We are a small start-up that sells motion to people who fly or race in simulators at home, and to a few clubs and training rooms. They already own a cockpit: seat, controls and screens on a frame. They want it to move in all six directions, in a spare room, from a household socket. What we need is a motion simulator platform that stands under the cockpit and takes its poses from the user's computer by USB.

We expect to sell 40 a year. The first five must be with users within four months, so nothing may wait for expensive tools. Floors are carpeted or hard, and seldom level. The cockpit frame rests on a flat top and is held by M8 screws. The rider needs a stop button within reach. Users do simple repairs themselves with hand tools.

| Need | Target or limit |
|---|---|
| Rider and cockpit | 200 kg, centre of mass up to 500 mm above the platform |
| Heave | at least 320 mm in all |
| Surge, sway | at least ±80 mm |
| Roll, pitch, yaw | at least ±12° |
| Heave speed through mid-stroke | at least 0.8 m/s |
| Acceleration along any axis, at mid-stroke | 0.5 g with full load, without tipping |
| Standing footprint | within a 1.3 m circle |
| Platform height for getting in | at most 550 mm |
| Mass without cockpit | at most 180 kg |
| Supply | 230 V single phase, 3 kW at most |
| Emergency stop, IEC 60204-1 | drive power off within 1.5 s, rider not tipped |
| Mains failure | sinks slowly, no moving part strikes another |
| Cost of parts and making | €7,000 a unit |

Travels are counted one at a time from mid-stroke.

## Design

## What 200 kg asks of six legs

The moving load is the 200 kg payload plus about 30 kg of top frame and links (estimate). Held level, each leg carries 230 × 9.81 / 6 = 376 N. Sideways, 0.5 g acts on a payload centre 1.18 m above the floor at mid-stroke: 200 × 4.9 × 1.18, plus about 90 for the frame, is 1,250 N m of tipping moment.

Six directions need six driven legs. The low entry height and the price decide how they are driven.

## Cranks instead of screws

| Choice | Option | Result |
|---|---|---|
| Leg drive | Ball-screw cylinders | Six screws, guides and thrust bearings to buy; probably too dear for €7,000 |
| | Cranks on worm gears | Hold without power only below 50% efficiency, which gives less than 2.4 × 60 × 0.5 = 72 N m; too weak |
| | **Cranks on planetary gears** | 135 N m |
| Ratio | 40:1 | 90 N m rated; too weak |
| | **60:1** | 135 N m, 300°/s |
| | 100:1 | 180°/s, 0.69 m/s of heave; too slow |
| Crank radius | 150 mm | Dead centres only 312 mm apart |
| | **178 mm** | 372 mm apart |
| | 200 mm | Crank tip reaches the floor at its stop |

The links are 460 mm between eyes. One radian of crank then lifts the platform by 0.22 m at most, so the level load asks 376 × 0.22 = 83 N m. At the worst pose in the workspace I estimate 124 N m, and 220 N m at 0.5 g; both are still to be tested.

A stock 750 W servo motor gives 2.4 N m. Through 60:1 at 94% that is 135 N m rated, and 271 N m with the drives set to 200%. At 250% it would be 338 N m, and brackets and output bearings would carry a quarter more. The gearbox is rated at 160 N m and 480 N m at most. At 300°/s (5.24 rad/s) heave passes mid-stroke at about 1.16 m/s.

## Six motors in one drum

The gearmotors lie radially with their shafts outward. Gearbox, adapter and motor are 281 mm long and their flanges stand 360 mm from the centre, so the motors end 79 mm from it. Motors 80 mm wide would meet at 69 mm. The drum is therefore about as small as these motors allow: 724 mm across its flats. The servo drives lie between the motors, and the controller lies on the floor in the middle.

Feet under the drum's own edge, 360 mm out, would resist only 365 × 9.81 × 0.312 = 1,120 N m, and the rig would tip. Feet 552 mm out would resist 1,440 N m with the load shifted by 100 mm, which is little more than the 1,250. Six outriggers therefore put the feet 610 mm out, about as far as the 1.3 m circle allows. The nearest tipping line is then 517 mm from the centre, which gives 1,850 N m, or 1,620 N m with the load shifted by 100 mm.

Each outrigger is set 23 mm aside so that its crank can swing down past it. The tube's corner also serves as the homing stop, which saves six switches. At the stop, the crank tip is 13 mm above the floor. The levelling feet screw in by 8 mm and out by 9 mm, which evens out 17 mm between opposite feet; on deep carpet all six must be screwed out, to keep the crank tips off the pile.

## Joints that don't run out of tilt

The lower eyes lie 94 mm further out than the upper ones, so a link leans 12° even when level. A rod end tilts 15°. With its shank along the link, a sideways shift would use that up at once. Instead, the shank lies along the crank pin and swivels in bearings, and the eye bolt crosses the link. The lean becomes a free turn about the bolt.

At the drives' limit, with the crank square to it, a link carries about 1.6 kN, 64 mm in front of the rod end's face: 102 N m of bending. Two 30203 taper roller bearings, back to back, carry this overhang. The pin is a fitted bolt and the rod end is its nut. I estimate that the joint stays shut up to 148 N m.

The links are bowed by 57 mm. With the cranks parked, a straight link's inner edge would lie 407 mm from the centre, where the hub's screw heads reach 409.5 mm. The bow leaves about 50 mm.

## A top for any cockpit

Three 3 mm plates lie on six bent channels, 64 mm deep with lattice windows to save mass. Eighteen M8 press nuts near the upper joints take the cockpit, which must use at least one pair on each plate. The top isn't flat yet: 48 screw heads stand 8 mm above the plates, so spacers higher than that must be added under the cockpit at its screws. The upper swivels hang in brackets cut from rolled angle. At the drives' limit, with the crank square to its link, I estimate 232 MPa at a rear bracket's screw, so these are S355; S235 yields at 235 MPa and would have no margin. Fatigue at that screw is still to be worked out.

## Made without tools to pay for

At 40 a year, and with users waiting, parts come from a laser, a press brake, a saw, a lathe and stock.

| Pieces | Material | Process |
|---|---|---|
| Floor, star, tie and top plates, rim, lids | S235, 3–5 mm | laser cut; any threads and nut holes drilled |
| Gearbox walls, crank plates | S235, 5 mm | laser cut, registers bored |
| Rails, lattice beams, box stands | S235, 3–4 mm | laser cut and bent |
| Corner covers, link webs | S235, 2 and 3 mm | laser cut and rolled |
| Link cheeks, tip caps | S235, 3 and 5 mm | laser cut, then reamed or drilled |
| Outriggers, sleeves | S235 tube | sawn; outriggers drilled |
| Foot blocks | aluminium 6061-T6 | sawn and milled |
| Swivel brackets | S355 angle | sawn and milled |
| Swivel housings, spacers, eye bushes | 11SMnPb30 | turned |
| Swivel pins, eye bolts | 42CrMo4 | turned |
| Bearing shields | spring steel | laser cut |
| Controller cover, pendant | PETG | printed |

Laser-cut holes serve for clearance. Whatever sets a position, such as the gearbox pilot, the crank's radius or the link's length, is bored or reamed. Motors, gearboxes, drives, taper hubs, rod ends, bearings and feet are bought. That the first five can be with users in four months isn't shown: the brakes and larger drum must be drawn first, and delivery times asked of the suppliers.

## Stopping with a rider aboard

Cutting power at once is simplest, but from the top of the stroke an off-centre load could topple the platform by up to 38° (estimate). I choose a category 1 stop. The controller first brakes, levels and centres the platform, at mid-stroke or lower. After 1 s a timer opens the contactor without help from the processor. Relays then short the motor windings, and the platform sinks on damped cranks.

Holding brakes are still missing. They lengthen the motors, which have only 10 mm to spare toward the centre, and add six costly parts.

## Leads, assembly and service

Mains enters through the floor and a filter to a consumer unit that stands through the lid. Twenty-five-pin leads run from the drives to the controller. The user's computer plugs into a USB socket in the floor plate; sending poses through it is to be tested. The pendant's lead rises through the lid's central hole and is clamped below it. Over 2 m of it lie loose, so the pendant and its stop button can be screwed to the cockpit within the rider's reach.

Outriggers are bolted between floor plate and star plate. Then come the controller, gearmotors on their walls, drives, rim, covers and lid; then cranks, links and top frame. With the top frame off, the lid lifts off in sectors. A crank comes off its shaft by its taper bush. Hexagon keys, spanners and a torque wrench do for both; a swivel's bearings are shimmed with a dial gauge, so users must get it as a whole.

## Check against the brief

| Target | Verdict |
|---|---|
| Payload 200 kg | To be tested: estimated at 124 N m of the 135 rated |
| Heave 320 mm | Met: 360 mm |
| Surge, sway ±80 mm | Met: ±100 mm |
| Rotations ±12° | Met: ±15° |
| Heave speed 0.8 m/s | Met: 1.16 m/s, and still 0.8 m/s when full-load climbs are slowed |
| 0.5 g without tipping | To be tested: estimated at 220 of 271 N m for the drives, and 1,250 against 1,620 N m for tipping |
| 1.3 m circle | Met: 1.29 m over the foot pads |
| Entry height 550 mm | Met: 491 mm parked |
| Mass 180 kg | To be weighed: about 165 kg, and perhaps 11 kg more with brakes and larger drum (estimates), which would leave about 4 kg; the uninterruptible supply stands apart |
| 230 V, 3 kW | To be tested: at full speed a full-load climb would take 230 × 9.81 × 1.16 / 0.94 = 2.8 kW for half a second, and over 3 kW with the losses in motors and drives. The controller therefore slows full-load climbs to what 3 kW allow: 0.8 m/s when steady, and 0.35 m/s at 0.5 g. The losses are about 0.4 kW with the load held (estimate) and grow with the square of the torque, so a steady climb draws 1.9 + 0.4 = 2.3 kW. At 0.5 g the torque is 220 / 124 = 1.77 times as high, which makes 1.9 × 1.77 × 0.35 / 0.8 + 0.4 × 1.77² = 2.7 kW |
| Emergency stop | Power off after 1 s; levelling to be tested |
| Mains failure | **Missed**: it sinks slowly but unevenly, and from a shifted or tilted pose can land on the drum |
| €7,000 | Not costed, and quotes are needed before release; stock servos, laser-cut sheet and the absence of moulds serve it, but brakes, uninterruptible supply and safety relay will add to it |

Weak spots:
- Every unit needs an uninterruptible supply and must park when that takes over. The supply's size is still to be worked out, and so is its signal, for which the controller's terminal block has no free pole. The unit must also get brakes, for which the drum and the 24 V supply must grow; as these only hold the platform, a hand release must let it down bit by bit, with the seat empty, before it is homed.
- The stop timer is a single channel without a safety rating. If the controller has failed, power is still cut but nothing levels the platform. A two-channel safety relay with delayed contacts must replace the timer and drop two contactors in series; most such relays are too tall for the consumer unit, so the larger drum must house it. The brakes cover a failed controller.
- Heave uses up the room for other moves, so the controller scales combined cues. Only the controller keeps a single crank from driving a rod end into its link.
- At the drives' limit the link pulls 116 mm in front of the gearbox flange: 1.6 × 116 = 186 N m on the output bearings, to be confirmed with the supplier. If the platform jams with a crank near dead centre, the same torque pushes harder than 1.6 kN. The controller therefore lowers the drives' limit toward the dead centres, where the load needs little torque; a leg must survive this jam and the rod end's on test.
- A payload more than 100 mm off centre eats into the margin against tipping at 0.5 g. The controller must cap sideways acceleration at 0.5 g, and at 0.4 g while the platform accelerates downward, at 0.5 g at most: that takes weight off the feet and leaves them about 1,150 N m against 1,000 at mid-stroke.
- After each power-up or emergency stop the platform is homed with the seat empty, and the controller takes its zero only once the user has confirmed that all six cranks lie on their stops.

## Cranks that can still drop a rider

The model that follows doesn't have the holding brakes and their hand release, the two-channel safety relay and second contactor, the larger drum and 24 V supply that these need, the spacers under the cockpit, or the uninterruptible supply and an input for its signal. All of them hold up its release.

design.py (build123d, millimetres) builds the pieces and their assembly, and ends with product, the parts list, where each made piece names the folder of its shop programs. Its other words: bodies: what moves as one, the first standing still; joins: how the copies of a body hold; joints: a tree, each at 0 in the pose drawn; stops: copies that meet at the end of a range; loops: pins that close a linkage; couples: gears, screws, belts and cables; cables: drawn only; order: each copy with the way it comes from, and how far; show: about six seconds of the product at work; carries: the load of its use; yearly: how many are made in a year; spec: the ratings, loads, sizes and flows of such a product; drives: what moves each axis; tools: tool points with their payload; tolerances: datums, sizes and fits that matter, by piece. Part 1 of 3:

FILE: design.py
"""Six-crank motion platform for a flight or racing cockpit.

Each of the drum's six faces has a frame of its own: x outward, y along the face, z up.
"""
from functools import cache
from math import acos, atan2, cos, degrees, hypot, pi, radians, sin, sqrt, tan

from build123d import *


FACES = range(6)
THIRDS = range(3)
COS30, TAN30 = cos(pi / 6), tan(pi / 6)
CLEAR = {3: 3.4, 4: 4.5, 5: 5.5, 6: 6.6, 8: 9, 12: 13.5}  # clearance holes, by thread
GRIP = 0.02  # of press fits and plugs, on the diameter
PRESS_NUT_D, PRESS_NUT_H, PRESS_NUT_HOLE, PRESS_NUT_SHANK = 12.7, 5.5, 10.5, 2.2  # self-clinching M8, for every frame screw in sheet

# Outriggers and feet
TUBE_W, TUBE_H, TUBE_WALL, TUBE_CORNER = 30, 60, 2.5, 4
TUBE_Z, TUBE_OUT, TUBE_ASIDE = 46, 643, 23  # set aside, so that the crank swings through its bottom dead centre
TUBE_IN = 68  # the tubes meet under the middle of the drum
INNER_BOLTS = (81, 125)
OUTER_BOLT = 379
SLEEVE_D, SLEEVE_WALL, SLEEVE_HOLE = 14, 2.5, 14.5  # keep the bolts from crushing the tube
SLEEVE_L = TUBE_H - TUBE_WALL
STAR_R, STAR_T, STAR_HOLE = 140, 5, 80  # ties the tubes together from below
FOOT_R, FOOT_SCREW = 610, 20  # the pads keep within a circle of 1.3 m
PAD_D, PAD_TOP_D, PAD_H, STUD_HEX_H, STUD_TOP = 70, 38, 22, 8, 80
SOLE_T = 3  # rubber, against walking on a hard floor
BLOCK_L, BLOCK_W, BLOCK_H = 60, 20, 54.5  # nut block inside the tube
BLOCK_THREAD, BLOCK_TAP, BLOCK_DRILL = 22, 17, 21
LOCK_NUT_HOLE = 21.5  # lets the foot's lock nut bear on the block

# Drum: six gearbox walls between angle rails, with rolled corner covers, a rim and a lid in three sectors
DRUM_R, DRUM_H, DRUM_CORNER = 360, 202, 68  # over the rails, across flats
FLOOR_T, TAB_W, TAB_END, TAB_ASIDE = 4, 32, 394, 30  # the tab leaves the outrigger's corner bare for the crank
FLOOR_DISC, FLOOR_RING, SPOKE_W = 155, (220, 314), 56
FLOOR_Z = TUBE_Z + TUBE_H
DRUM_Z = FLOOR_Z + FLOOR_T
DRUM_TOP = DRUM_Z + DRUM_H
HUB_Z = DRUM_Z + DRUM_H / 2
RAIL_T, RAIL_BEND, RAIL_LEG, RAIL_L = 4, 4, 38, 320
RAIL_SPARE, RAIL_SPARE_D = (340, 20), 6
RIM_SCREW_R, RIM_SCREWS = 343, (77, 137)
SCREW_ROW = 80  # wall and cover screws, above and below the crank shaft
WALL_SCREWS, COVER_SCREWS = (-57, 0, 57), (97, 147)
WALL_W, WALL_H, WALL_T = 156, 194, 5
COVER_T, COVER_H, COVER_START, COVER_CORNER = 2, 194, 84, 10
COVER_VENTS = [(5, -18, 17, 78), (-31, 6, 17, 46), (-58, -24, 17, 38),  # along, up, width, length
               (-64, 6, 12, 18), (-74, 26, 8, 11), (-52, 25, 9, 13)]
VENT_RISE, VENT_FALL, VENT_TIP = 25, -38, 1
PORT_AT, PORT_D = (129, 20), 68
RIM_T, RIM_START, RIM_INNER, RIM_INNER_CORNER, RIM_END_CORNER, RIM_SPARE = 4, 50, 297, 135, 15, 378
LID_T, LID_R, LID_CORNER, LID_SEAM, LID_HOLE = 3, 323, 90, 1, 74
LID_SLOT, LID_SLOT_W = (72, 312), 6  # each seam opens to a slot
LID_SCREW_R, LID_CORNER_SCREW, RING_SCREW, RING_D = 311, 346, 58, 144
LID_VENTS = [(102, 70, 72, 30), (165, 40, -32, 26), (119, 33, -10, 28),  # out, length, across, width
             (150, 22, -69, 20), (125, 15, -61, 16), (137, 16, -95, 14)]
LID_VENT_SLANT = -43
LID_Z = DRUM_TOP + RIM_T

# Gearbox: 90 mm planetary flange, pilot 80, four M8 on a circle of 100, shaft 22 with a DIN 6885 key
RATIO, GEAR_YIELD = 60, 0.94
GEAR_FLANGE, GEAR_FLANGE_T, GEAR_PILOT, GEAR_CIRCLE, GEAR_D, GEAR_L, ADAPTER_L = 90, 10, 80, 100, 80, 88, 42
SHAFT_D, SHAFT_L, KEY_W, KEY_L, KEY_AT, KEY_DEPTH = 22, 53, 6, 36, 33, 3.5
# Servo motor: 80 mm flange, pilot 70, four holes 6 on a circle of 90, shaft 19
MOTOR_W, MOTOR_L, MOTOR_FLANGE_T, MOTOR_PILOT, MOTOR_CIRCLE, MOTOR_SHAFT = 80, 151, 10, 70, 90, (19, 35)
MOTOR_SOCKETS, MOTOR_SOCKET_BACK = (-18, 18), 136
MOTOR_NM, MOTOR_RPM, TORQUE_LIMIT = 2.4, 3000, 2  # rated; the drives are set to 200% at most, and to less toward the dead centres
MOTOR_R = DRUM_R - GEAR_L - ADAPTER_L

# Crank: two plates on a bolt-on hub for a 1210 taper bush
CRANK_R, CRANK_ANGLE, CRANK_PARK, CRANK_SWEEP = 178, 21, -62, 170  # the sweep runs from the stop to just short of top dead centre
CRANK_T, CRANK_SPARE, CRANK_SPARE_D = 5, (67, 21), 7
HUB_FACE, HUB_L, HUB_NOSE, HUB_D, HUB_FLANGE_D, HUB_CIRCLE = 408.5, 25, 10, 72, 120, 100
BUSH_D, BUSH_TAPER, BUSH_SCREW_D = 47.5, 4, 9.5
REGISTER_PLAY = 0.1

# Swivel: one cartridge for the crank tips and the top frame
BEARING_BORE, BEARING_D, BEARING_W, CUP_W, CONE_W = 17, 40, 13.25, 11, 12  # two taper roller bearings 30203, back to back
FLANGE_D, FLANGE_T, SPIGOT_D, SPIGOT_L, SWIVEL_CIRCLE, SHOULDER_D = 62, 6.5, 43, 11, 52, 34
SEAT_D = BEARING_D - GRIP  # the middle of N6
SWIVEL_L = FLANGE_T + 2 * SPIGOT_L
FRONT_SCREWS, REAR_SCREWS = (60, 180, 300), (0, 120, 240)
CAP_PLAY, LEAD_IN = 0.4, 0.5
SHIM_D, SHIM_T = 24, 0.3  # DIN 988; a pack of 0.2 to 1.0 is picked for each pair of bearings and sets its end play
SPACER_D, SPACER_BORE, SPACER_L = 23, 17.1, SWIVEL_L - 2 * CONE_W - SHIM_T  # between the cones
SEAL_T, SEAL_D, SHIELD_T, SHIELD_BORE = 0.3, 39, 2, 17.3  # at each end a Nilos ring keeps the grease in, under a shield
PIN_STACK = SEAL_T + SHIELD_T
# The pin is a fitted bolt, and the rod end is its nut. 140 N m put 43 kN through the cones, 300 MPa on the shields of hard spring steel.
# Settled to 33 kN, the rod end's face stays shut up to 148 N m; the drives' limit bends it with 102.
PIN_D, PIN_HEX, PIN_HEAD, PIN_THREAD, PIN_REACH, PIN_TIP = 16.99, 24, 8, 16, 24, 1.5
SHANK_LEAD, RELIEF_D, RELIEF_L, RELIEF_CORNER, CENTRE_DEPTH = 0.4, 13, 4, 1, 2.5  # the shank's lead-in, the thread's undercut and a centre hole
PIN_SEAT, PIN_SHOULDER, PIN_END = -SWIVEL_L - PIN_STACK, PIN_STACK - SHIELD_T / 2, PIN_STACK + PIN_REACH

# The crank's stop: the flanks of both plates meet the outrigger's corner, 5 degrees past bottom dead centre.
# Only homing goes there, with the seat empty: after power-up and after an emergency stop, since the drives lose their zero with their mains.
# The torque signal reports only a push toward the stop, at two fifths of rated torque, so the weight on a crank can't pass for the stop.
# Each crank backs off and touches again, and the zero is taken once the user has confirmed that all six lie on their outriggers.
CRANK_FLANK = degrees(acos((HUB_FLANGE_D - FLANGE_D) / 2 / CRANK_R))  # from the arm to the flank's normal
STOP_Y, STOP_Z = TUBE_W / 2 - TUBE_CORNER - TUBE_ASIDE, FLOOR_Z - TUBE_CORNER - HUB_Z  # the centre of that corner
CRANK_LOW = round(degrees(atan2(STOP_Z, STOP_Y) - acos((HUB_FLANGE_D / 2 + TUBE_CORNER) / hypot(STOP_Y, STOP_Z))) + CRANK_FLANK, 2)

# The controller's workspace is a double cone about mid-stroke: the more heave, the less shift, tilt and yaw. Larger cues are scaled into it.
# Inside it the cranks stay between 47 degrees below level and 89 above, the top frame and the links stay 55 clear of the consumer unit
# and the drum, and the eyes use half of their tilt. Apart from homing, no step is sent that takes a crank below park or above CRANK_HIGH.
WORK_HEAVE, WORK_SHIFT, WORK_TILT, WORK_YAW, CRANK_HIGH = 180, 100, 15, 15, 90

# Rod end: ISO 12240-4 series K, M16 female
EYE_D, EYE_W, EYE_REACH, BALL_D, BALL_W, EYE_BORE, SHANK_D = 42, 15, 64, 28.6, 21, 16, 22
EYE_TILT = 15
EYE_OUT = PIN_STACK + EYE_REACH  # from the swivel's front face
# A bush in each cheek holds the ball off it. Its collar spreads the clamp, and its cone leads the ball into the fork and lets the eye tilt
EYE_SEAT, EYE_GRIP, EYE_SPIGOT, EYE_BREAK, EYE_PLAY = 19, 0.04, 2.8, 0.3, 0.1
EYE_COLLAR_D, EYE_NOSE_D, EYE_COLLAR, EYE_CHAMFER = 26, 20, 1.9, 1

# Link: two bowed cheeks with a web tabbed between them
LINK_L, LINK_W, LINK_KNEE, LINK_BEND = 460, 44, (283, 71), 280
CHEEK_T, WEB_T = 3, 3
LINK_GAP = BALL_W + 2 * (EYE_COLLAR + EYE_PLAY)
TAB_FIRST, TAB_PITCH, TAB_COUNT, TAB_L, TAB_PLAY, WEB_END = 110, 40, 8, 10, 0.3, 9
TABS = [TAB_FIRST + i * TAB_PITCH for i in range(TAB_COUNT)]
LINK_BOLTS = [(110, -12), (222, 12), (310, -12), (363, 12)]  # along the bow, outward of it
# The eye bolt is a fitted bolt too. Its lock nut gets 60 N m and no more, again after the first loaded run: 17 kN on bare seats,
# which is 70 MPa under the collar, 105 under head and nut and 185 on the ball's face, and grips 3 times the link force at the drives' limit, with the crank square to its link.
BOLT_D, BOLT_HEAD, BOLT_L = 15.97, 10, 50
BOLT_SHANK = LINK_GAP + 2 * CHEEK_T - 1.5  # plain through the ball and into the far bush

# Top frame: three plates on three pairs of lattice channels, tied below at the corners
TOP_T, TOP_SIDE, TOP_NOSE, TOP_CORNER, TOP_SEAM = 3, 305, 437, 135, 0.6
OPENING_SIDE, OPENING_NOSE, OPENING_CORNER = 219, 259, 120
TOP_ROWS, TOP_SCREWS, TIE_SCREWS = (234, 289), (20, 100, 200), (85, 165)
# The cockpit is bolted to one pair of nuts on each plate at least, next to the brackets; M8, with screws that end within 10 of the plate
COCKPIT_HOLES = [(x, y) for x, aside in ((375, 110), (320, 94), (270, 62)) for y in (aside, -aside)]
# On the plate's middle line the bare sheet can't carry the cockpit: these holes are for cable ties, have no nuts and pass no M8 screw
SPARE_HOLES, SPARE_HOLE_D = [(422, 0), (274, 0)], 7.5
BEAM_T, BEAM_BEND, BEAM_H, BEAM_FLANGE, BEAM_ROW, BEAM_TOP_L, BEAM_LOW_L = 3, 3, 64, 26, 14, 444, 388
WINDOW_COUNT, WINDOW_PITCH, WINDOW_H, WINDOW_SLOPE, WINDOW_CORNER = 11, 35, 36, 60, 4
TIE_T, TIE_START, TIE_INNER, TIE_OUTER = 5, 65, 245, 336
BRACKET_T, BRACKET_LEG, BRACKET_FOOT = 8, 80, 40  # cut from rolled angle EN 10056; its root radius is left out
BRACKET_ROW, BRACKET_SCREW, BRACKET_CORNER, BRACKET_TOE = 22, 15, 12, 8
REGISTER_DEPTH = SPIGOT_L + 1  # the bracket's register runs on through the angle's root radius, so that the spigot passes it
UPPER_R, UPPER_Y = 382, 118

TIP_FACE = HUB_FACE - HUB_NOSE + SPIGOT_L
LOWER_R = TIP_FACE + EYE_OUT
PIN_Y, PIN_Z = CRANK_R * cos(radians(CRANK_ANGLE)), HUB_Z + CRANK_R * sin(radians(CRANK_ANGLE))
LINK_SEEN = sqrt(LINK_L**2 - (LOWER_R - UPPER_R) ** 2)  # the link's length in its crank's plane
UPPER_Z = PIN_Z + sqrt(LINK_SEEN**2 - (PIN_Y + UPPER_Y) ** 2)
MID_STROKE_Z = HUB_Z + sum(sqrt((LINK_SEEN + r) ** 2 - UPPER_Y**2) for r in (-CRANK_R, CRANK_R)) / 2  # of the upper eyes, between both dead centres
BEAM_Z = UPPER_Z - BEAM_H / 2
TOP_Z = BEAM_Z + BEAM_H

# Servo drives, on their backs beside the motors
DRIVE_AT, DRIVE_L, DRIVE_W, DRIVE_H, DRIVE_EAR, DRIVE_EAR_T = (202, -85), 164, 62, 130, 88, 4
SIGNAL_SOCKET, ENCODER_SOCKET = (6, -3), (60, -3)
# A relay beside each drive shorts the motor's windings whenever that drive is off or in alarm
RELAY_AT, RELAY_L, RELAY_W, RELAY_H, RELAY_SOCKET, RELAY_EAR, RELAY_EAR_T, RELAY_TERMINAL = (238, -142), 54, 27, 62, 26, 33, 4, 21
# D-sub connectors, IEC 60807: shell width, flange width, pitch of the screw locks
DB25, DE15, DSUB_H, DSUB_SHELL, DSUB_FLANGE_H, DSUB_BODY = (38.4, 53, 47.04), (16.4, 31, 25), 8, 6, 12.5, 6
HOOD_Z, HOOD_SHOULDER, HOOD_T, PLUG_H = 7, 24, 15, 46
LOCK_D, LOCK_PITCH, LOCK_HEX, LOCK_TAP, LOCK_REACH, LOCK_HOLE = 2.85, 0.635, 4.75, 4.6, 3.5, 3.2  # 4-40 UNC

# Consumer unit, standing through the lid
BOX_FACE, BOX_R, BOX_L, BOX_W, BOX_WALL = 4, 176.5, 139, 150, 3
BOX_Z, BOX_SPLIT, BOX_EAVE, BOX_TOP, BOX_WINDOW = 286, 28, 84, 96, (128, 100)
BOX_PLAY, BOX_RELIEF = 1, 8
BOX_GLANDS, BOX_GLAND_Z = (54, 29), 15  # mains in and out
MODULE_W, MODULE_L, MODULE_H, DIN_TOP = 18, 90, 66, 13.5  # on a 35 mm rail to EN 60715
SUPPLY_W, SUPPLY_H, TERMINALS_W, MODULE_PLAY = 35, 54.5, 16, 0.2
STAND_T, STAND_BEND, STAND_FLANGE, STAND_Y, STAND_W, STAND_ROW = 4, 4, 24, 53, 60, 10.5
STAND_SCREW_R = (205, 235)
FILTER_FACE, FILTER_R, FILTER_L, FILTER_W, FILTER_H, FILTER_EAR = 5, 262, 76, 46, 40, 30
INLET_AT, EARTH_AT, USB_AT = (262, 70), (292, 44), (250, 52)
EARTH_WASHER_T, MAINS_D = 0.5, 7.5  # a serrated washer under the earth tag; mains leads of 3 x 1.5 mm2
USB_FACE = 1
STRIP_L, STRIP_W, STRIP_Z = 300, 8, DRUM_TOP - RAIL_LEG + 5

# Controller, on the middle of the floor
BOARD_W, BOARD_L, BOARD_T, BOARD_CORNER, BOARD_LIFT = 130, 150, 1.6, 3, 15
BOARD_POSTS = [(59, 42), (32, 42)]  # in each quarter; a driver reaches them between the motors
BOARD_Z = DRUM_Z + BOARD_LIFT
DRIVE_SOCKETS = [(28.5, -9), (28.5, 27), (-28.5, 27), (-28.5, 9), (-28.5, -9), (28.5, -27)]
PENDANT_SOCKET, BOARD_TERMINAL, BOARD_USB = (28.5, 9), (-28.5, -27), (0, 75)
CASE_WALL, CASE_H, CASE_WINDOW = 2, 18, (116, 74)
LEAD_D, CLAMP_REACH, CLAMP_T = 6, 20, 2.5  # the pendant's lead is clamped under the lid ring

# Pendant; its origin lies under the middle of the display
PENDANT_AT, PENDANT_TURN = (658, 385), 12
PENDANT_OUTLINE = [(-56, -29, 8), (68, -29, 12), (72, 10, 60), (66, 56, 16), (18, 56, 50), (-10, 68, 40), (-49, 68, 16)]
PENDANT_H, PENDANT_BASE_T, PENDANT_WALL, PENDANT_TOP_T = 50, 5, 2.5, 3
PENDANT_SCREWS = [(-49, -22), (61, -22), (58, 47), (-41, 60)]
PENDANT_LUGS = [(-32, -35, 1), (-24, 74, -1), (6, 68, -1)]  # x, y, the way to the case
STOP_AT, TOGGLE_AT, LAMPS_AT, KNOB_AT, PENDANT_PLUG_X = (-20, 42), (25, 33), [(39, 38), (46, 24)], (54, 0), 10
DISPLAY_BOARD, DISPLAY_BEZEL, DISPLAY_HOLES, DISPLAY_H = (80, 36), (71, 24), (75, 31), 7  # 16 x 2 module

UP = (Align.CENTER, Align.CENTER, Align.MIN)
DOWN = (Align.CENTER, Align.CENTER, Align.MAX)
FLIP = Rot(180, 0, 0)


# ---------------------------------------------------------------- outlines

def turned(point, angle):
    """A point of the plane, turned about the origin."""
    c, s = cos(radians(angle)), sin(radians(angle))
    return point[0] * c - point[1] * s, point[0] * s + point[1] * c


def hand(k):
    """+1 where the crank points anticlockwise, -1 for its mirror image."""
    return 1 - 2 * (k % 2)


def both(values):
    return [sign * v for sign in (-1, 1) for v in values]


def rounded(corners, plane=Plane.XY):
    """A polygon of (x, y) or (x, y, corner radius)."""
    with BuildSketch(plane) as outline:
        Polygon(*[c[:2] for c in corners], align=None)
        for x, y, radius in (c for c in corners if len(c) > 2):
            fillet(outline.vertices().sort_by_distance((x, y, 0))[0], radius)
    return outline.sketch


def hexagon(flat, corner):
    return rounded([(*turned((flat / COS30, 0), 30 + 60 * k), corner) for k in FACES])


def beside_corner(out, along, angle=30):
    """The two mirrored points on the faces or sides next to a corner that lies on +x."""
    x, y = turned((out, along), -angle)
    return [(x, y), (x, -y)]


def angle_section(leg, foot, t, bend, plane):
    """A bent angle with its heel at the origin: the foot toward -x, the leg toward +y."""
    return rounded([(-foot, 0), (0, 0, bend + t), (0, leg), (-t, leg), (-t, t, bend), (-foot, t)], plane)


def channel_section(height, flange, t, bend, plane):
    """A bent channel with its back on x = 0 and its flanges toward -x."""
    return rounded([(-flange, 0), (0, 0, bend + t), (0, height, bend + t), (-flange, height), (-flange, height - t),
                    (-t, height - t, bend), (-t, t, bend), (-flange, t)], plane)


def spun(profile):
    """A turned body about z, from (radius, z) corners."""
    with BuildPart() as body:
        revolve(rounded(profile, Plane.XZ), Axis.Z)
    return body.part


def ring(bore, outside, height):
    return spun([(bore / 2, 0), (outside / 2, 0), (outside / 2, height), (bore / 2, height)])


# ---------------------------------------------------------------- outriggers

TUBE_BOLTS = (*INNER_BOLTS, OUTER_BOLT)
UNDER_HOLES = [*[(x, SLEEVE_HOLE) for x in TUBE_BOLTS], (FOOT_R, LOCK_NUT_HOLE)]


def make_outrigger():
    with BuildPart() as tube:
        with BuildSketch(Plane.YZ.offset(TUBE_IN)):
            RectangleRounded(TUBE_W, TUBE_H, TUBE_CORNER)
            RectangleRounded(TUBE_W - 2 * TUBE_WALL, TUBE_H - 2 * TUBE_WALL, TUBE_CORNER - TUBE_WALL, mode=Mode.SUBTRACT)
        extrude(amount=TUBE_OUT - TUBE_IN)
        with Locations(*[(x, 0) for x in TUBE_BOLTS]):
            Hole(CLEAR[8] / 2)
        with Locations((FOOT_R, 0)):
            Hole(CLEAR[12] / 2)
        with Locations(*[(FOOT_R + x, 0, 0) for x in both([FOOT_SCREW])]):
            Cylinder(CLEAR[8] / 2, TUBE_H, align=UP, mode=Mode.SUBTRACT)
        for x, d in UNDER_HOLES:
            with Locations((x, 0, 0)):
                Cylinder(d / 2, TUBE_H, align=DOWN, mode=Mode.SUBTRACT)
    return tube.part


def make_outrigger_sleeve():
    return ring(SLEEVE_D - 2 * SLEEVE_WALL, SLEEVE_D, SLEEVE_L)


def make_foot_block():
    with BuildPart() as block:
        Box(BLOCK_L, BLOCK_W, BLOCK_H, align=DOWN)
        with GridLocations(2 * FOOT_SCREW, 0, 2, 1):
            Hole(8 / 2, BLOCK_TAP)
            Hole(6.8 / 2, BLOCK_DRILL)
        Hole(12 / 2)
        Cylinder(CLEAR[12] / 2, BLOCK_H - BLOCK_THREAD, align=DOWN, mode=Mode.SUBTRACT)
    return block.part


def on_outriggers(*places):
    return [turned((r, -hand(k) * TUBE_ASIDE), 60 * k) for k in FACES for r in places]


STAR_HOLES = on_outriggers(*INNER_BOLTS)


def make_star_plate():
    with BuildPart() as plate:
        extrude(hexagon(STAR_R, 40), STAR_T)
        Hole(STAR_HOLE / 2)
        with Locations(*STAR_HOLES):
            Hole(PRESS_NUT_HOLE / 2)
    return plate.part


def make_foot_pad():
    return spun([(0, SOLE_T), (PAD_D / 2, SOLE_T), (PAD_D / 2, 7, 2), (PAD_TOP_D / 2, PAD_H, 2), (0, PAD_H)])


def make_foot_sole():
    return spun([(0, 0), (PAD_D / 2 - 1, 0, 1), (PAD_D / 2 - 1, SOLE_T), (0, SOLE_T)])


def make_foot_stud():
    with BuildPart() as stud:
        with BuildSketch(Plane.XY.offset(PAD_H)):
            RegularPolygon(17 / 2, 6, major_radius=False)
        extrude(amount=STUD_HEX_H)
        with Locations((0, 0, PAD_H)):
            Cylinder(12 / 2, STUD_TOP - PAD_H, align=UP)
    return stud.part


# ---------------------------------------------------------------- drum

FLANGE_SCREWS = [(RIM_SCREW_R, y) for y in both(RIM_SCREWS)]
DRIVE_SCREWS = [(DRIVE_AT[0] + x, DRIVE_AT[1]) for x in both([DRIVE_EAR])]
RELAY_SCREWS = [(RELAY_AT[0] + x, RELAY_AT[1]) for x in both([RELAY_EAR])]
FILTER_SCREWS = [(FILTER_R + x, -28) for x in both([FILTER_EAR])]
BOARD_SCREWS = [(x, y) for across, along in BOARD_POSTS for x in both([across]) for y in both([along])]
STAND_SCREWS = [(x, y) for y in both([STAND_Y - STAND_ROW]) for x in STAND_SCREW_R]
FLOOR_TAPS = {3: BOARD_SCREWS,
              4: [turned(p, 60 * k) for k in FACES for p in DRIVE_SCREWS + RELAY_SCREWS]
              + [turned(p, 60 * FILTER_FACE) for p in (*FILTER_SCREWS, EARTH_AT)],
              16: [turned(INLET_AT, 60 * FILTER_FACE), turned(USB_AT, 60 * USB_FACE)]}


def make_floor_plate():
    edge, band = DRUM_R - 2, DRUM_R - RAIL_LEG
    with BuildSketch() as windows:
        Circle(FLOOR_RING[0])
        Circle(FLOOR_DISC, mode=Mode.SUBTRACT)
        with Locations(*[outrigger(k) * Pos(FLOOR_RING[0], 0) for k in FACES]):
            Rectangle(FLOOR_RING[0], SPOKE_W, mode=Mode.SUBTRACT)
        with Locations(face(BOX_FACE) * Pos(FLOOR_RING[0], 0)):  # a wider spoke under the consumer unit's stands
            Rectangle(FLOOR_RING[0], 2 * STAND_Y, mode=Mode.SUBTRACT)
        fillet(windows.vertices(), 10)
    with BuildSketch() as corner_windows:
        add(hexagon(band, 30))
        Circle(FLOOR_RING[1], mode=Mode.SUBTRACT)
        with PolarLocations(band, 6):
            Rectangle(band / 2, 2 * RIM_SCREWS[0] + 60, mode=Mode.SUBTRACT)
    with BuildPart() as plate:
        extrude(hexagon(edge, DRUM_CORNER - 2), FLOOR_T)
        with BuildSketch():
            with Locations(*[face(k) * Pos(edge, -hand(k) * TAB_ASIDE) for k in FACES]):
                RectangleRounded(2 * (TAB_END - edge), TAB_W, 8)
        extrude(amount=FLOOR_T)
        extrude(windows.sketch, FLOOR_T, mode=Mode.SUBTRACT)
        extrude(corner_windows.sketch, FLOOR_T, mode=Mode.SUBTRACT)
        with Locations(*[turned(p, 60 * k) for k in FACES for p in FLANGE_SCREWS], *on_outriggers(*TUBE_BOLTS)):
            Hole(CLEAR[8] / 2)
        with Locations(*[turned(p, 60 * BOX_FACE) for p in STAND_SCREWS]):
            Hole(CLEAR[4] / 2)
        for thread, places in FLOOR_TAPS.items():
            with Locations(*places):
                Hole(thread / 2)
    return plate.part


RAIL_ROW = DRUM_H / 2 - SCREW_ROW
RAIL_NUTS = [Pos(x - DRUM_R, y, RAIL_T) for x, y in FLANGE_SCREWS] + [Pos(-RAIL_T, y, RAIL_ROW) * Rot(0, -90, 0) for y in WALL_SCREWS]


def make_rail():
    with BuildPart() as rail:
        extrude(angle_section(RAIL_LEG, RAIL_LEG, RAIL_T, RAIL_BEND, Plane.XZ), RAIL_L / 2, both=True)
        with Locations(*RAIL_NUTS):
            Hole(PRESS_NUT_HOLE / 2)
        with Locations(*[(RAIL_SPARE[0] - DRUM_R, y) for y in both(RAIL_SPARE[1:])]):
            Hole(RAIL_SPARE_D / 2)
        with Locations(Plane.YZ), Locations(*[(y, RAIL_ROW) for y in both(COVER_SCREWS)]):
            Hole(4 / 2)
    return rail.part


WALL_HOLES = [(y, z) for z in both([SCREW_ROW]) for y in WALL_SCREWS]
GEAR_HOLES = [turned((GEAR_CIRCLE / 2, 0), 45 + 90 * i) for i in range(4)]


def make_wall():
    with BuildPart() as wall:
        with BuildSketch():
            RectangleRounded(WALL_W, WALL_H, 4)
        extrude(amount=WALL_T)
        Hole(GEAR_PILOT / 2)
        with Locations(*WALL_HOLES, *GEAR_HOLES):
            Hole(CLEAR[8] / 2)
    return wall.part


COVER_ARC = (DRUM_CORNER + COVER_T / 2) * pi / 3  # developed length of the roll
COVER_TANGENT = (DRUM_R - DRUM_CORNER) * TAN30  # where on a face the roll begins
COVER_HALF = COVER_ARC / 2 + COVER_TANGENT - COVER_START


def developed(y):
    """How far from the middle of a cover a place on the face lies."""
    return COVER_ARC / 2 + COVER_TANGENT - y


COVER_HOLES = [(s, z) for s in both([developed(y) for y in COVER_SCREWS]) for z in both([SCREW_ROW])]
PORT_HOLE = (-developed(PORT_AT[0]), PORT_AT[1])


def on_cover(s):
    """The plane across the cover at s from its middle: x outward from the inner face, y up."""
    rolled = max(-COVER_ARC / 2, min(COVER_ARC / 2, s))
    angle = 60 * rolled / COVER_ARC
    return Plane(turned((DRUM_CORNER, s - rolled), angle), turned((1, 0), angle), turned((0, -1), angle))


def vent_rows(s, z, width, length):
    """A slanted vent as rows of (along, bottom, top); its two tips are blunted."""
    (fall_s, fall_z), (rise_s, rise_z) = turned((width, 0), VENT_FALL), turned((length, 0), VENT_RISE)
    top = lambda u: z + min(u, rise_s) * rise_z / rise_s + max(u - rise_s, 0) * fall_z / fall_s
    bottom = lambda u: z + min(u, fall_s) * fall_z / fall_s + max(u - fall_s, 0) * rise_z / rise_s
    knees = sorted([VENT_TIP, fall_s, rise_s, fall_s + rise_s - VENT_TIP])
    steps = [a + (b - a) * i / n for a, b in zip(knees, knees[1:]) for n in [int((b - a) / 12) + 1] for i in range(n)]
    return [(s + u, bottom(u), top(u)) for u in [*steps, knees[-1]]]


@cache
def make_plain_cover():
    outside, wing = DRUM_CORNER + COVER_T, COVER_TANGENT - COVER_START
    tips = lambda r: [turned((r, -wing), -30), turned((r, wing), 30)]
    (a, b), (c, d) = tips(outside), tips(DRUM_CORNER)
    with BuildPart() as cover:
        extrude(rounded([a, (outside / COS30, 0, outside), b, d, (DRUM_CORNER / COS30, 0, DRUM_CORNER), c]), COVER_H / 2, both=True)
        fillet([e for e in cover.edges() if abs(e.length - COVER_T) < 1e-6], COVER_CORNER)
        with Locations(*[on_cover(s) * Pos(0, z) * Rot(0, 90, 0) for s, z in COVER_HOLES]):
            Cylinder(CLEAR[4] / 2, 4 * COVER_T, mode=Mode.SUBTRACT)
    return cover.part


def make_vent_cover():
    with BuildPart() as cover:
        add(make_plain_cover())
        for vent in COVER_VENTS:
            rows = [rounded([(-2, z0), (COVER_T + 2, z0), (COVER_T + 2, z1), (-2, z1)], on_cover(s)) for s, z0, z1 in vent_rows(*vent)]
            loft(rows, ruled=True, mode=Mode.SUBTRACT)
    return cover.part


def make_port_cover():
    with BuildPart() as cover:
        add(make_plain_cover())
        with Locations(on_cover(PORT_HOLE[0]) * Pos(0, PORT_HOLE[1]) * Rot(0, 90, 0)):
            Cylinder(PORT_D / 2, 4 * COVER_T, mode=Mode.SUBTRACT)
    return cover.part


RIM_NUTS = [(LID_CORNER_SCREW, 0), *beside_corner(LID_SCREW_R, RIM_SCREWS[0])]


def make_rim_segment():
    outside = DRUM_R + COVER_T
    (a, b), (c, d) = beside_corner(outside, RIM_START), beside_corner(RIM_INNER, RIM_START)
    with BuildPart() as rim:
        extrude(rounded([(*a, RIM_END_CORNER), (outside / COS30, 0, DRUM_CORNER + COVER_T), (*b, RIM_END_CORNER),
                         (*d, RIM_END_CORNER), (RIM_INNER / COS30, 0, RIM_INNER_CORNER), (*c, RIM_END_CORNER)]), RIM_T)
        with Locations(*[p for y in RIM_SCREWS for p in beside_corner(RIM_SCREW_R, y)], *beside_corner(LID_SCREW_R, RIM_SCREWS[1]), (RIM_SPARE, 0)):
            Hole(CLEAR[8] / 2)
        with Locations(*RIM_NUTS):
            Hole(PRESS_NUT_HOLE / 2)
    return rim.part


RING_HOLES = [turned((RING_SCREW, 0), 30 + 60 * k) for k in FACES]
LID_HOLES = [turned(p, angle) for angle in (-30, 30) for p in [(RING_SCREW, 0), *RIM_NUTS]]


@cache
def lid_sector():
    seam_end, corner = turned((LID_R, -LID_SEAM / 2), 60), turned((LID_R / COS30, 0), 30)
    with BuildPart() as lid:
        extrude(rounded([(LID_SEAM / 2 / COS30, 0), (seam_end[0], -seam_end[1], 3), (corner[0], -corner[1], LID_CORNER),
                         (*corner, LID_CORNER), (*seam_end, 3)]), LID_T)
        with BuildSketch():
            with PolarLocations(sum(LID_SLOT) / 2, 2, start_angle=-60, angular_range=240):
                SlotOverall(LID_SLOT[1] - LID_SLOT[0], LID_SLOT_W)
        extrude(amount=LID_T, mode=Mode.SUBTRACT)
        Hole(LID_HOLE / 2)
        with Locations(*LID_HOLES):
            Hole(CLEAR[8] / 2)
    return lid.part


def make_vent_lid():
    with BuildPart() as lid:
        add(lid_sector())
        for x, length, y, width in LID_VENTS:
            skew = length * tan(radians(LID_VENT_SLANT))
            extrude(rounded([(x, y, 1), (x + length, y + skew, 1), (x + length, y + skew + width, 1), (x, y + width, 1)]),
                    LID_T, mode=Mode.SUBTRACT)
    return lid.part


def make_box_lid():
    length, width = BOX_L + 2 * BOX_PLAY, BOX_W + 2 * BOX_PLAY
    with BuildPart() as lid:
        add(lid_sector())
        with BuildSketch():
            with Locations((BOX_R, 0)):
                Rectangle(length, width)
                with GridLocations(length, width, 2, 2):
                    Circle(BOX_RELIEF / 2)
        extrude(amount=LID_T, mode=Mode.SUBTRACT)
    return lid.part


CLAMP_TURN = degrees(atan2(PENDANT_SOCKET[1], PENDANT_SOCKET[0]))
CLAMP_SCREW = turned((hypot(*PENDANT_SOCKET) + CLAMP_REACH, 0), CLAMP_TURN)


def make_lid_ring():
    with BuildPart() as lid_ring:
        Cylinder(RING_D / 2, RIM_T, align=UP)
        Hole(LID_HOLE / 2)
        with Locations(*RING_HOLES):
            Hole(PRESS_NUT_HOLE / 2)
        with Locations(CLAMP_SCREW):
            Hole(4 / 2)
    return lid_ring.part


# ---------------------------------------------------------------- gearmotor (bought)

MOTOR_HOLES = [turned((MOTOR_CIRCLE / 2, 0), 45 + 90 * i) for i in range(4)]
CARRIER_END = -62


def make_gearbox():
    return spun([(GEAR_D / 2, -GEAR_L), (GEAR_D / 2, -GEAR_FLANGE_T), (15.03, -GEAR_FLANGE_T), (15.03, -19.9), (30.5, -19.9),
                 (30.5, CARRIER_END - 0.1), (15.03, CARRIER_END - 0.1), (15.03, -GEAR_L)])


def make_gearbox_flange():
    with BuildPart() as flange:
        with BuildSketch():
            RectangleRounded(GEAR_FLANGE, GEAR_FLANGE, 9)
        extrude(amount=-GEAR_FLANGE_T)
        add(spun([(0, 0), (GEAR_PILOT / 2 - 0.01, 0), (GEAR_PILOT / 2 - 0.01, 3.5), (GEAR_PILOT / 2 - 0.5, 4), (24, 4), (23, 10), (0, 10)]))
        Hole(15.03)
        with Locations(*GEAR_HOLES):
            Hole(8 / 2)
    return flange.part


def make_gearbox_adapter():
    with BuildPart() as adapter:
        with BuildSketch():
            RectangleRounded(MOTOR_W, MOTOR_W, 7)
        extrude(amount=26)
        Cylinder(33, ADAPTER_L, align=UP)
        add(spun([(0, 0), (MOTOR_PILOT / 2, 0), (MOTOR_PILOT / 2, 4), (21, 4), (21, ADAPTER_L), (0, ADAPTER_L)]), mode=Mode.SUBTRACT)
        with Locations(*MOTOR_HOLES):
            Hole(5 / 2)
    return adapter.part


def make_gearbox_output():
    with BuildPart() as shaft:
        add(spun([(0, CARRIER_END), (30, CARRIER_END), (30, -20), (15, -20), (15, 12), (SHAFT_D / 2, 12), (SHAFT_D / 2, SHAFT_L - 1),
                  (SHAFT_D / 2 - 1, SHAFT_L), (4.5, SHAFT_L), (2.5, SHAFT_L - 2), (2.5, SHAFT_L - 14), (0, SHAFT_L - 14)]))
        with BuildSketch(Plane.YZ.offset(SHAFT_D / 2 - KEY_DEPTH)):
            with Locations((0, KEY_AT)):
                SlotOverall(KEY_L, KEY_W, rotation=90)
        extrude(amount=KEY_W, mode=Mode.SUBTRACT)
    return shaft.part


def make_gearbox_input():
    end, bore = GEAR_L + ADAPTER_L + CARRIER_END - 0.5, MOTOR_SHAFT[0] / 2
    return spun([(bore, 6), (19, 6), (19, ADAPTER_L - 0.1), (15, ADAPTER_L - 0.1), (15, end), (0, end), (0, MOTOR_SHAFT[1] + 2), (bore, MOTOR_SHAFT[1] + 2)])


def make_key():
    with BuildPart() as key:
        with BuildSketch():
            SlotOverall(KEY_L, KEY_W)
        extrude(amount=KEY_W)
    return key.part


def make_motor():
    with BuildPart() as case:
        with BuildSketch():
            RectangleRounded(MOTOR_W, MOTOR_W, 7)
        extrude(amount=-MOTOR_L)
        with BuildSketch(Plane.XY.offset(-MOTOR_FLANGE_T)):  # corner reliefs for the flange screws
            with GridLocations(MOTOR_W, MOTOR_W, 2, 2):
                RectangleRounded(28, 28, 5)
        extrude(amount=-MOTOR_L, mode=Mode.SUBTRACT)
        with BuildSketch(Plane.XY.offset(-MOTOR_FLANGE_T - 6)):  # cooling grooves
            with PolarLocations(MOTOR_W / 2, 4), GridLocations(0, 38, 1, 2):
                Rectangle(4, 4)
        extrude(amount=-100, mode=Mode.SUBTRACT)
        Cylinder(MOTOR_PILOT / 2 - 0.01, 3, align=UP)
        with Locations(*[Pos(x, MOTOR_W / 2, -MOTOR_SOCKET_BACK) * Rot(-90, 0, 0) for x in MOTOR_SOCKETS]):
            Cylinder(7, 10, align=UP)
        add(spun([(0, 3), (10.03, 3), (10.03, -24.9), (22.5, -24.9), (22.5, -100.1), (7.53, -100.1), (7.53, -141), (0, -141)]), mode=Mode.SUBTRACT)
        with Locations(*MOTOR_HOLES):
            Hole(6 / 2)
    return case.part


def make_motor_rotor():
    d, length = MOTOR_SHAFT
    return spun([(0, length), (d / 2 - 1, length), (d / 2, length - 1), (d / 2, 3), (10, 3), (10, -25), (22, -25), (22, -100), (7.5, -100), (7.5, -140), (0, -140)])


ELBOW_H, ELBOW_L = 18, 30


def make_motor_plug():
    with BuildPart() as plug:
        Cylinder(11, ELBOW_H + 11, align=UP)
        fillet(plug.edges().sort_by(Axis.Z)[-1], 8)
        with Locations(Pos(0, 0, ELBOW_H) * Rot(0, 90, 0)):
            Cylinder(7.5, ELBOW_L, align=UP)
        Cylinder(7 - GRIP / 2, 10, align=UP, mode=Mode.SUBTRACT)
    return plug.part


# ---------------------------------------------------------------- crank

HUB_HOLES = [turned((HUB_CIRCLE / 2, 0), 60 * i) for i in range(6)]
SWIVEL_HOLES = {angle: turned((SWIVEL_CIRCLE / 2, 0), angle) for angle in sorted(FRONT_SCREWS + REAR_SCREWS)}
CRANK_SPARES = [(CRANK_SPARE[0], y) for y in both(CRANK_SPARE[1:])]
BUSH_SCREWS = [turned((BUSH_D / 2 - 1, 0), angle) for angle in (-95, 95)]
BUSH_CONE = [(BUSH_D / 2, 0), (BUSH_D / 2 - HUB_L * tan(radians(BUSH_TAPER)), -HUB_L)]


def make_crank_plate():
    (x0, y0), (x1, y1) = turned((HUB_FLANGE_D / 2, 0), CRANK_FLANK), turned((FLANGE_D / 2, 0), CRANK_FLANK)
    with BuildPart() as plate:
        with BuildSketch():
            with BuildLine():
                ThreePointArc((x0, y0), (-HUB_FLANGE_D / 2, 0), (x0, -y0))
                Line((x0, -y0), (CRANK_R + x1, -y1))
                ThreePointArc((CRANK_R + x1, -y1), (CRANK_R + FLANGE_D / 2, 0), (CRANK_R + x1, y1))
                Line((CRANK_R + x1, y1), (x0, y0))
            make_face()
        extrude(amount=CRANK_T)
        Hole((HUB_D + REGISTER_PLAY) / 2)
        with Locations(*HUB_HOLES):
            Hole(CLEAR[6] / 2)
        with Locations(*CRANK_SPARES):
            Hole(CRANK_SPARE_D / 2)
        with Locations((CRANK_R, 0)):
            Hole((SPIGOT_D + REGISTER_PLAY) / 2)
            with Locations(*SWIVEL_HOLES.values()):
                Hole(CLEAR[5] / 2)
    return plate.part


def make_tip_cap():
    with BuildPart() as cap:
        Cylinder(FLANGE_D / 2, CRANK_T, align=UP)
        Hole((SPIGOT_D + CAP_PLAY) / 2)
        with Locations(*SWIVEL_HOLES.values()):
            Hole(CLEAR[5] / 2)
    return cap.part


def make_hub():
    front, back = -HUB_NOSE, -HUB_NOSE - FLANGE_T
    with BuildPart() as hub:
        add(spun([*BUSH_CONE, (HUB_D / 2 - 1, -HUB_L), (HUB_D / 2, 1 - HUB_L), (HUB_D / 2, back), (HUB_FLANGE_D / 2, back),
                  (HUB_FLANGE_D / 2, front), (HUB_D / 2, front), (HUB_D / 2, -1), (HUB_D / 2 - 1, 0)]))
        with Locations(*HUB_HOLES):
            Hole(CLEAR[6] / 2)
        with Locations(*BUSH_SCREWS, (1 - BUSH_D / 2, 0)):
            Cylinder(BUSH_SCREW_D / 2, 20, align=DOWN, mode=Mode.SUBTRACT)
    return hub.part


def make_taper_bush():
    with BuildPart() as bush:
        add(spun([*BUSH_CONE, (SHAFT_D / 2, -HUB_L), (SHAFT_D / 2, 0)]))
        with BuildSketch():  # keyway, and the slit that lets the bush close
            Rectangle(SHAFT_D / 2 + 2.8, KEY_W, align=(Align.MIN, Align.CENTER))
            Rectangle(BUSH_D, 1.2, align=(Align.MIN, Align.CENTER))
        extrude(amount=-HUB_L, mode=Mode.SUBTRACT)
        with Locations(*BUSH_SCREWS, (1 - BUSH_D / 2, 0)):
            Cylinder(BUSH_SCREW_D / 2, 20, align=DOWN, mode=Mode.SUBTRACT)
    return bush.part


def make_bush_screw():
    with BuildPart() as screw:
        Cylinder(BUSH_SCREW_D / 2, 16, align=DOWN)
        with BuildSketch():
            RegularPolygon(2.4, 6, major_radius=False)
        extrude(amount=-5, mode=Mode.SUBTRACT)
    return screw.part


# ---------------------------------------------------------------- swivels and rod ends

def make_swivel_housing():
    half = [(SHOULDER_D / 2, -BEARING_W), (SEAT_D / 2, -BEARING_W), (SEAT_D / 2, -LEAD_IN), (SEAT_D / 2 + LEAD_IN, 0),
            (SPIGOT_D / 2 - LEAD_IN, 0), (SPIGOT_D / 2, -LEAD_IN), (SPIGOT_D / 2, -SPIGOT_L), (FLANGE_D / 2, -SPIGOT_L)]
    with BuildPart() as housing:
        add(spun(half + [(r, -SWIVEL_L - z) for r, z in reversed(half)]))
        with Locations(*SWIVEL_HOLES.values()):
            Hole(5 / 2)
    return housing.part


RACEWAY = (15.7, 18.2)  # radii at the cup's back and front


def make_bearing_cup():
    return spun([(RACEWAY[0], 0), (BEARING_D / 2, 0), (BEARING_D / 2, CUP_W), (RACEWAY[1], CUP_W)])


def make_bearing_cone():
    """With its rollers and cage; z = 0 is the cup's back face."""
    start, rib, film = BEARING_W - CONE_W, 14.5, 0.02
    small = RACEWAY[0] + (RACEWAY[1] - RACEWAY[0]) * start / CUP_W
    return spun([(BEARING_BORE / 2, start), (small - film, start), (RACEWAY[1] - film, CUP_W), (rib, CUP_W), (rib, BEARING_W), (BEARING_BORE / 2, BEARING_W)])


def make_bearing_spacer():
    return ring(SPACER_BORE, SPACER_D, SPACER_L)


def make_bearing_seal():
    """A dished ring that is clamped on the cone's back, z = 0; its lip runs on the cup."""
    lip, knee = CUP_W - BEARING_W + 0.02, SEAL_D / 2 - 2
    return spun([(BEARING_BORE / 2, 0), (knee, 0), (SEAL_D / 2 - SEAL_T, -1.2), (SEAL_D / 2 - SEAL_T, lip), (SEAL_D / 2, lip),
                 (SEAL_D / 2, -1), (knee + 0.1, SEAL_T), (BEARING_BORE / 2, SEAL_T)])


def make_bearing_shield():
    return ring(SHIELD_BORE, BEARING_D, SHIELD_T)


def fitted_bolt(d, head, seat, shoulder, end):
    """A hexagon head under z = seat, a plain shank up to the shoulder, an undercut, and the thread up to the end."""
    thread_start = shoulder + RELIEF_L
    with BuildPart() as bolt:
        with Locations((0, 0, seat - head)):
            add(hexagon_blank(PIN_HEX, head))
        add(spun([(0, seat), (d / 2, seat), (d / 2, shoulder - SHANK_LEAD), (d / 2 - SHANK_LEAD, shoulder),
                  (RELIEF_D / 2, shoulder, RELIEF_CORNER), (RELIEF_D / 2, thread_start, RELIEF_CORNER), (PIN_THREAD / 2, thread_start),
                  (PIN_THREAD / 2, end - PIN_TIP), (PIN_THREAD / 2 - PIN_TIP, end), (CENTRE_DEPTH * TAN30, end), (0, end - CENTRE_DEPTH)]))
    return bolt.part

def make_swivel_pin():
    return fitted_bolt(PIN_D, PIN_HEAD, PIN_SEAT, PIN_SHOULDER, PIN_END)


def make_eye_bolt():
    return fitted_bolt(BOLT_D, BOLT_HEAD, 0, BOLT_SHANK, BOLT_L)


ROD_THREAD = 28  # tapped from the shank's face


def make_rod_end():
    shank = spun([(PIN_THREAD / 2, 0), (SHANK_D / 2, 0), (13.5, 1.5), (13.5, 7), (SHANK_D / 2, 9), (SHANK_D / 2, 32), (EYE_W / 2 - 0.1, 40),
                  (EYE_W / 2 - 0.1, 48), (0, 48), (0, ROD_THREAD), (PIN_THREAD / 2, ROD_THREAD)])
    rim, seat = sqrt(EYE_D**2 - EYE_W**2) / 2, sqrt((BALL_D + 0.06) ** 2 - EYE_W**2) / 2
    with BuildPart() as rod_end:
        with BuildSketch(Plane.XZ):
            with BuildLine():
                ThreePointArc((rim, -EYE_W / 2), (EYE_D / 2, 0), (rim, EYE_W / 2))
                Line((rim, EYE_W / 2), (seat, EYE_W / 2))
                ThreePointArc((seat, EYE_W / 2), (BALL_D / 2 + 0.03, 0), (seat, -EYE_W / 2))
                Line((seat, -EYE_W / 2), (rim, -EYE_W / 2))
            make_face()
        revolve(axis=Axis.Z)
        with Locations(Pos(-EYE_REACH, 0, 0) * Rot(0, 90, 0)):
            add(shank)
        with Locations(*[(5 - EYE_REACH, 0, z) for z in both([17])]):  # spanner flats
            Box(10, 30, 10, mode=Mode.SUBTRACT)
    return rod_end.part


def make_rod_end_ball():
    with BuildPart() as ball:
        Sphere(BALL_D / 2)
        Box(BALL_D + 1, BALL_D + 1, BALL_W, mode=Mode.INTERSECT)
        Hole(EYE_BORE / 2)
    return ball.part


def make_eye_bush():
    """z = 0 is the cheek's inner face."""
    bore, spigot, collar = (EYE_BORE + EYE_PLAY) / 2, (EYE_SEAT + EYE_GRIP) / 2, EYE_COLLAR_D / 2
    return spun([(bore + EYE_BREAK, -EYE_SPIGOT), (spigot - EYE_BREAK, -EYE_SPIGOT), (spigot, EYE_BREAK - EYE_SPIGOT), (spigot, 0), (collar, 0),
                 (collar, EYE_COLLAR - EYE_CHAMFER), (EYE_NOSE_D / 2, EYE_COLLAR), (bore, EYE_COLLAR), (bore, EYE_BREAK - EYE_SPIGOT)])


# ---------------------------------------------------------------- link

BOW_RISE, BOW_FALL = atan2(LINK_KNEE[1], LINK_KNEE[0]), atan2(LINK_KNEE[1], LINK_L - LINK_KNEE[0])
BOW_TURN = BOW_RISE + BOW_FALL
BOW_START = hypot(*LINK_KNEE) - LINK_BEND * tan(BOW_TURN / 2)
BOW_END = BOW_START + LINK_BEND * BOW_TURN
BOW_L = BOW_END + hypot(LINK_L - LINK_KNEE[0], LINK_KNEE[1]) - LINK_BEND * tan(BOW_TURN / 2)
WEB_SPAN = (TABS[0] - WEB_END, TABS[-1] + WEB_END)


def on_bow(along, out=0):
    """A point of the link, by its distance along the bowed middle line and outward of it."""
    on_arc = max(BOW_START, min(BOW_END, along))
    centre = turned((BOW_START, -LINK_BEND), degrees(BOW_RISE))
    x, y = turned((along - on_arc, LINK_BEND + out), degrees(BOW_RISE - (on_arc - BOW_START) / LINK_BEND))
    return centre[0] + x, centre[1] + y


def bow_strip(start, end, width, round_ends=False):
    """A strip that follows the middle line."""
    knots = [start, *[k for k in (BOW_START, BOW_END) if start < k < end], end]
    with BuildSketch() as strip:
        with BuildLine():
            for out in both([width / 2]):
                for a, b in zip(knots, knots[1:]):
                    if BOW_START < (a + b) / 2 < BOW_END:
                        ThreePointArc(on_bow(a, out), on_bow((a + b) / 2, out), on_bow(b, out))
                    else:
                        Line(on_bow(a, out), on_bow(b, out))
            for at, beyond in ((start, -width / 2), (end, width / 2)):
                if round_ends:
                    ThreePointArc(on_bow(at, -width / 2), on_bow(at + beyond), on_bow(at, width / 2))
                else:
                    Line(on_bow(at, -width / 2), on_bow(at, width / 2))
        make_face()
    return strip.sketch


def make_link_cheek():
    with BuildPart() as cheek:
        extrude(bow_strip(0, BOW_L, LINK_W, round_ends=True), CHEEK_T, dir=(0, 0, 1))
        for at in TABS:
            extrude(bow_strip(at - TAB_L / 2 - TAB_PLAY, at + TAB_L / 2 + TAB_PLAY, WEB_T + 2 * TAB_PLAY), CHEEK_T, dir=(0, 0, 1), mode=Mode.SUBTRACT)
        with Locations((0, 0), (LINK_L, 0)):
            Hole(EYE_SEAT / 2)
        with Locations(*[on_bow(*bolt) for bolt in LINK_BOLTS]):
            Hole(CLEAR[5] / 2)
    return cheek.part


TAB_H = CHEEK_T - 0.5


def make_link_web():
    with BuildPart() as web:
        extrude(bow_strip(*WEB_SPAN, WEB_T), LINK_GAP / 2, both=True)
        for at in TABS:
            extrude(bow_strip(at - TAB_L / 2, at + TAB_L / 2, WEB_T), LINK_GAP / 2 + TAB_H, both=True)
    return web.part


# ---------------------------------------------------------------- top frame; a corner lies on +x

SWIVEL_FRONT = UPPER_R - EYE_OUT
HANGER_R, SADDLE_R = SWIVEL_FRONT - SPIGOT_L, SWIVEL_FRONT - SPIGOT_L - FLANGE_T
TOP_HOLES = [p for row in TOP_ROWS for x in TOP_SCREWS for p in beside_corner(row, x, 60)]
HANGER_HOLES = [p for y in both([BRACKET_SCREW]) for p in beside_corner(HANGER_R + BRACKET_ROW, UPPER_Y + y)]
TIE_HOLES = [p for row in TOP_ROWS for x in TIE_SCREWS for p in beside_corner(row, x, 60)]
SADDLE_HOLES = [p for y in both([BRACKET_SCREW]) for p in beside_corner(SADDLE_R - BRACKET_ROW, UPPER_Y + y)]


def corner_band(start, outer, inner, end_radius):
    """A band round one corner of the top frame; outer and inner are (side, nose, radius)."""
    edges = []
    for side, nose, radius in (outer, inner):
        (a, b), half = beside_corner(side, start, 60), (side - nose / 2) / COS30
        edges.append([(*a, end_radius), (nose, -half, radius), (nose, half, radius), (*b, end_radius)])
    return rounded(edges[0] + edges[1][::-1])


def make_top_plate():
    with BuildPart() as plate:
        extrude(corner_band(TOP_SEAM / 2, (TOP_SIDE, TOP_NOSE, TOP_CORNER), (OPENING_SIDE, OPENING_NOSE, OPENING_CORNER), 2), TOP_T)
        with Locations(*TOP_HOLES, *HANGER_HOLES):
            Hole(CLEAR[8] / 2)
        with Locations(*COCKPIT_HOLES):
            Hole(PRESS_NUT_HOLE / 2)
        with Locations(*SPARE_HOLES):
            Hole(SPARE_HOLE_D / 2)
    return plate.part


def make_tie_plate():
    with BuildPart() as plate:
        extrude(corner_band(TIE_START, (TOP_ROWS[1] + BEAM_ROW, TIE_OUTER, 30), (TOP_ROWS[0] - BEAM_ROW, TIE_INNER, 30), 6), TIE_T)
        with Locations(*TIE_HOLES, *SADDLE_HOLES):
            Hole(CLEAR[8] / 2)
    return plate.part


def beam_windows(plane):
    """Triangles that point up and down in turn; y = 0 is the beam's underside."""
    slope = radians(WINDOW_SLOPE)
    height = WINDOW_H + WINDOW_CORNER * (1 / cos(slope) - 1)
    half, windows = height / tan(slope), []
    for i in range(-(WINDOW_COUNT // 2), WINDOW_COUNT // 2 + 1):
        way, x = (-1) ** (i % 2), i * WINDOW_PITCH
        base = BEAM_H / 2 - way * WINDOW_H / 2
        windows.append(rounded([(x - half, base, WINDOW_CORNER), (x + half, base, WINDOW_CORNER), (x, base + way * height, WINDOW_CORNER)], plane))
    return windows


BEAM_NUTS = ([Pos(-BEAM_ROW, y, BEAM_H - BEAM_T) * FLIP for y in both(TOP_SCREWS)]
             + [Pos(-BEAM_ROW, y, BEAM_T) for y in both(TIE_SCREWS)])


def make_lattice_beam():
    knee = BEAM_T + BEAM_BEND
    side = [(BEAM_LOW_L / 2, 0), (BEAM_LOW_L / 2, knee), (BEAM_TOP_L / 2, BEAM_H - knee), (BEAM_TOP_L / 2, BEAM_H)]
    with BuildPart() as beam:
        extrude(channel_section(BEAM_H, BEAM_FLANGE, BEAM_T, BEAM_BEND, Plane.XZ), BEAM_TOP_L / 2, both=True)
        extrude(rounded(side + [(-y, z) for y, z in reversed(side)], Plane.YZ), BEAM_FLANGE, both=True, mode=Mode.INTERSECT)
        for window in beam_windows(Plane.YZ):
            extrude(window, BEAM_T, both=True, mode=Mode.SUBTRACT)
        with Locations(*BEAM_NUTS):
            Cylinder(PRESS_NUT_HOLE / 2, BEAM_T, align=DOWN, mode=Mode.SUBTRACT)
    return beam.part


def make_press_nut():
    shank = (PRESS_NUT_HOLE + GRIP) / 2
    return spun([(4, -PRESS_NUT_SHANK), (shank, -PRESS_NUT_SHANK), (shank, 0), (PRESS_NUT_D / 2, 0), (PRESS_NUT_D / 2, PRESS_NUT_H), (4, PRESS_NUT_H)])


BRACKET_HEEL = BEAM_H / 2
BRACKET_NUTS = [Pos(BRACKET_HEEL - BRACKET_T, y, BRACKET_ROW) * Rot(0, -90, 0) for y in both([BRACKET_SCREW])]


def make_swivel_bracket():
    """An angle that holds a swivel housing by its flange: back on z = 0, swivel on the z axis, foot on +x."""
    end, root = -FLANGE_D / 2, BRACKET_HEEL - BRACKET_T
    section = [(end, 0), (BRACKET_HEEL, 0), (BRACKET_HEEL, BRACKET_FOOT), (root, BRACKET_FOOT), (root, BRACKET_T), (end, BRACKET_T)]
    with BuildPart() as bracket:
        extrude(rounded(section, Plane.XZ), FLANGE_D / 2, both=True)
        fillet(bracket.edges().filter_by(Axis.Z).group_by(Axis.X)[0], BRACKET_CORNER)
        fillet(bracket.edges().filter_by(Axis.X).group_by(Axis.Z)[-1], BRACKET_TOE)
        Cylinder((SPIGOT_D + REGISTER_PLAY) / 2, REGISTER_DEPTH, align=UP, mode=Mode.SUBTRACT)
        with Locations(*[SWIVEL_HOLES[angle] for angle in FRONT_SCREWS]):
            Hole(CLEAR[5] / 2)
        with Locations(*BRACKET_NUTS):
            Hole(CLEAR[8] / 2)
    return bracket.part


# ---------------------------------------------------------------- electrics

def d_shell(width, plane=Plane.XY, grow=0):
    """The D of a D-sub connector."""
    w, h, lean = width / 2 + grow, DSUB_H / 2 + grow, DSUB_H * tan(radians(10))
    return rounded([(lean - w, -h, 2), (w - lean, -h, 2), (w, h, 2), (-w, h, 2)], plane)


def locks(size, x=0, y=0):
    """Where a D-sub connector's two screws stand."""
    return [(x + side, y) for side in both([size[2] / 2])]
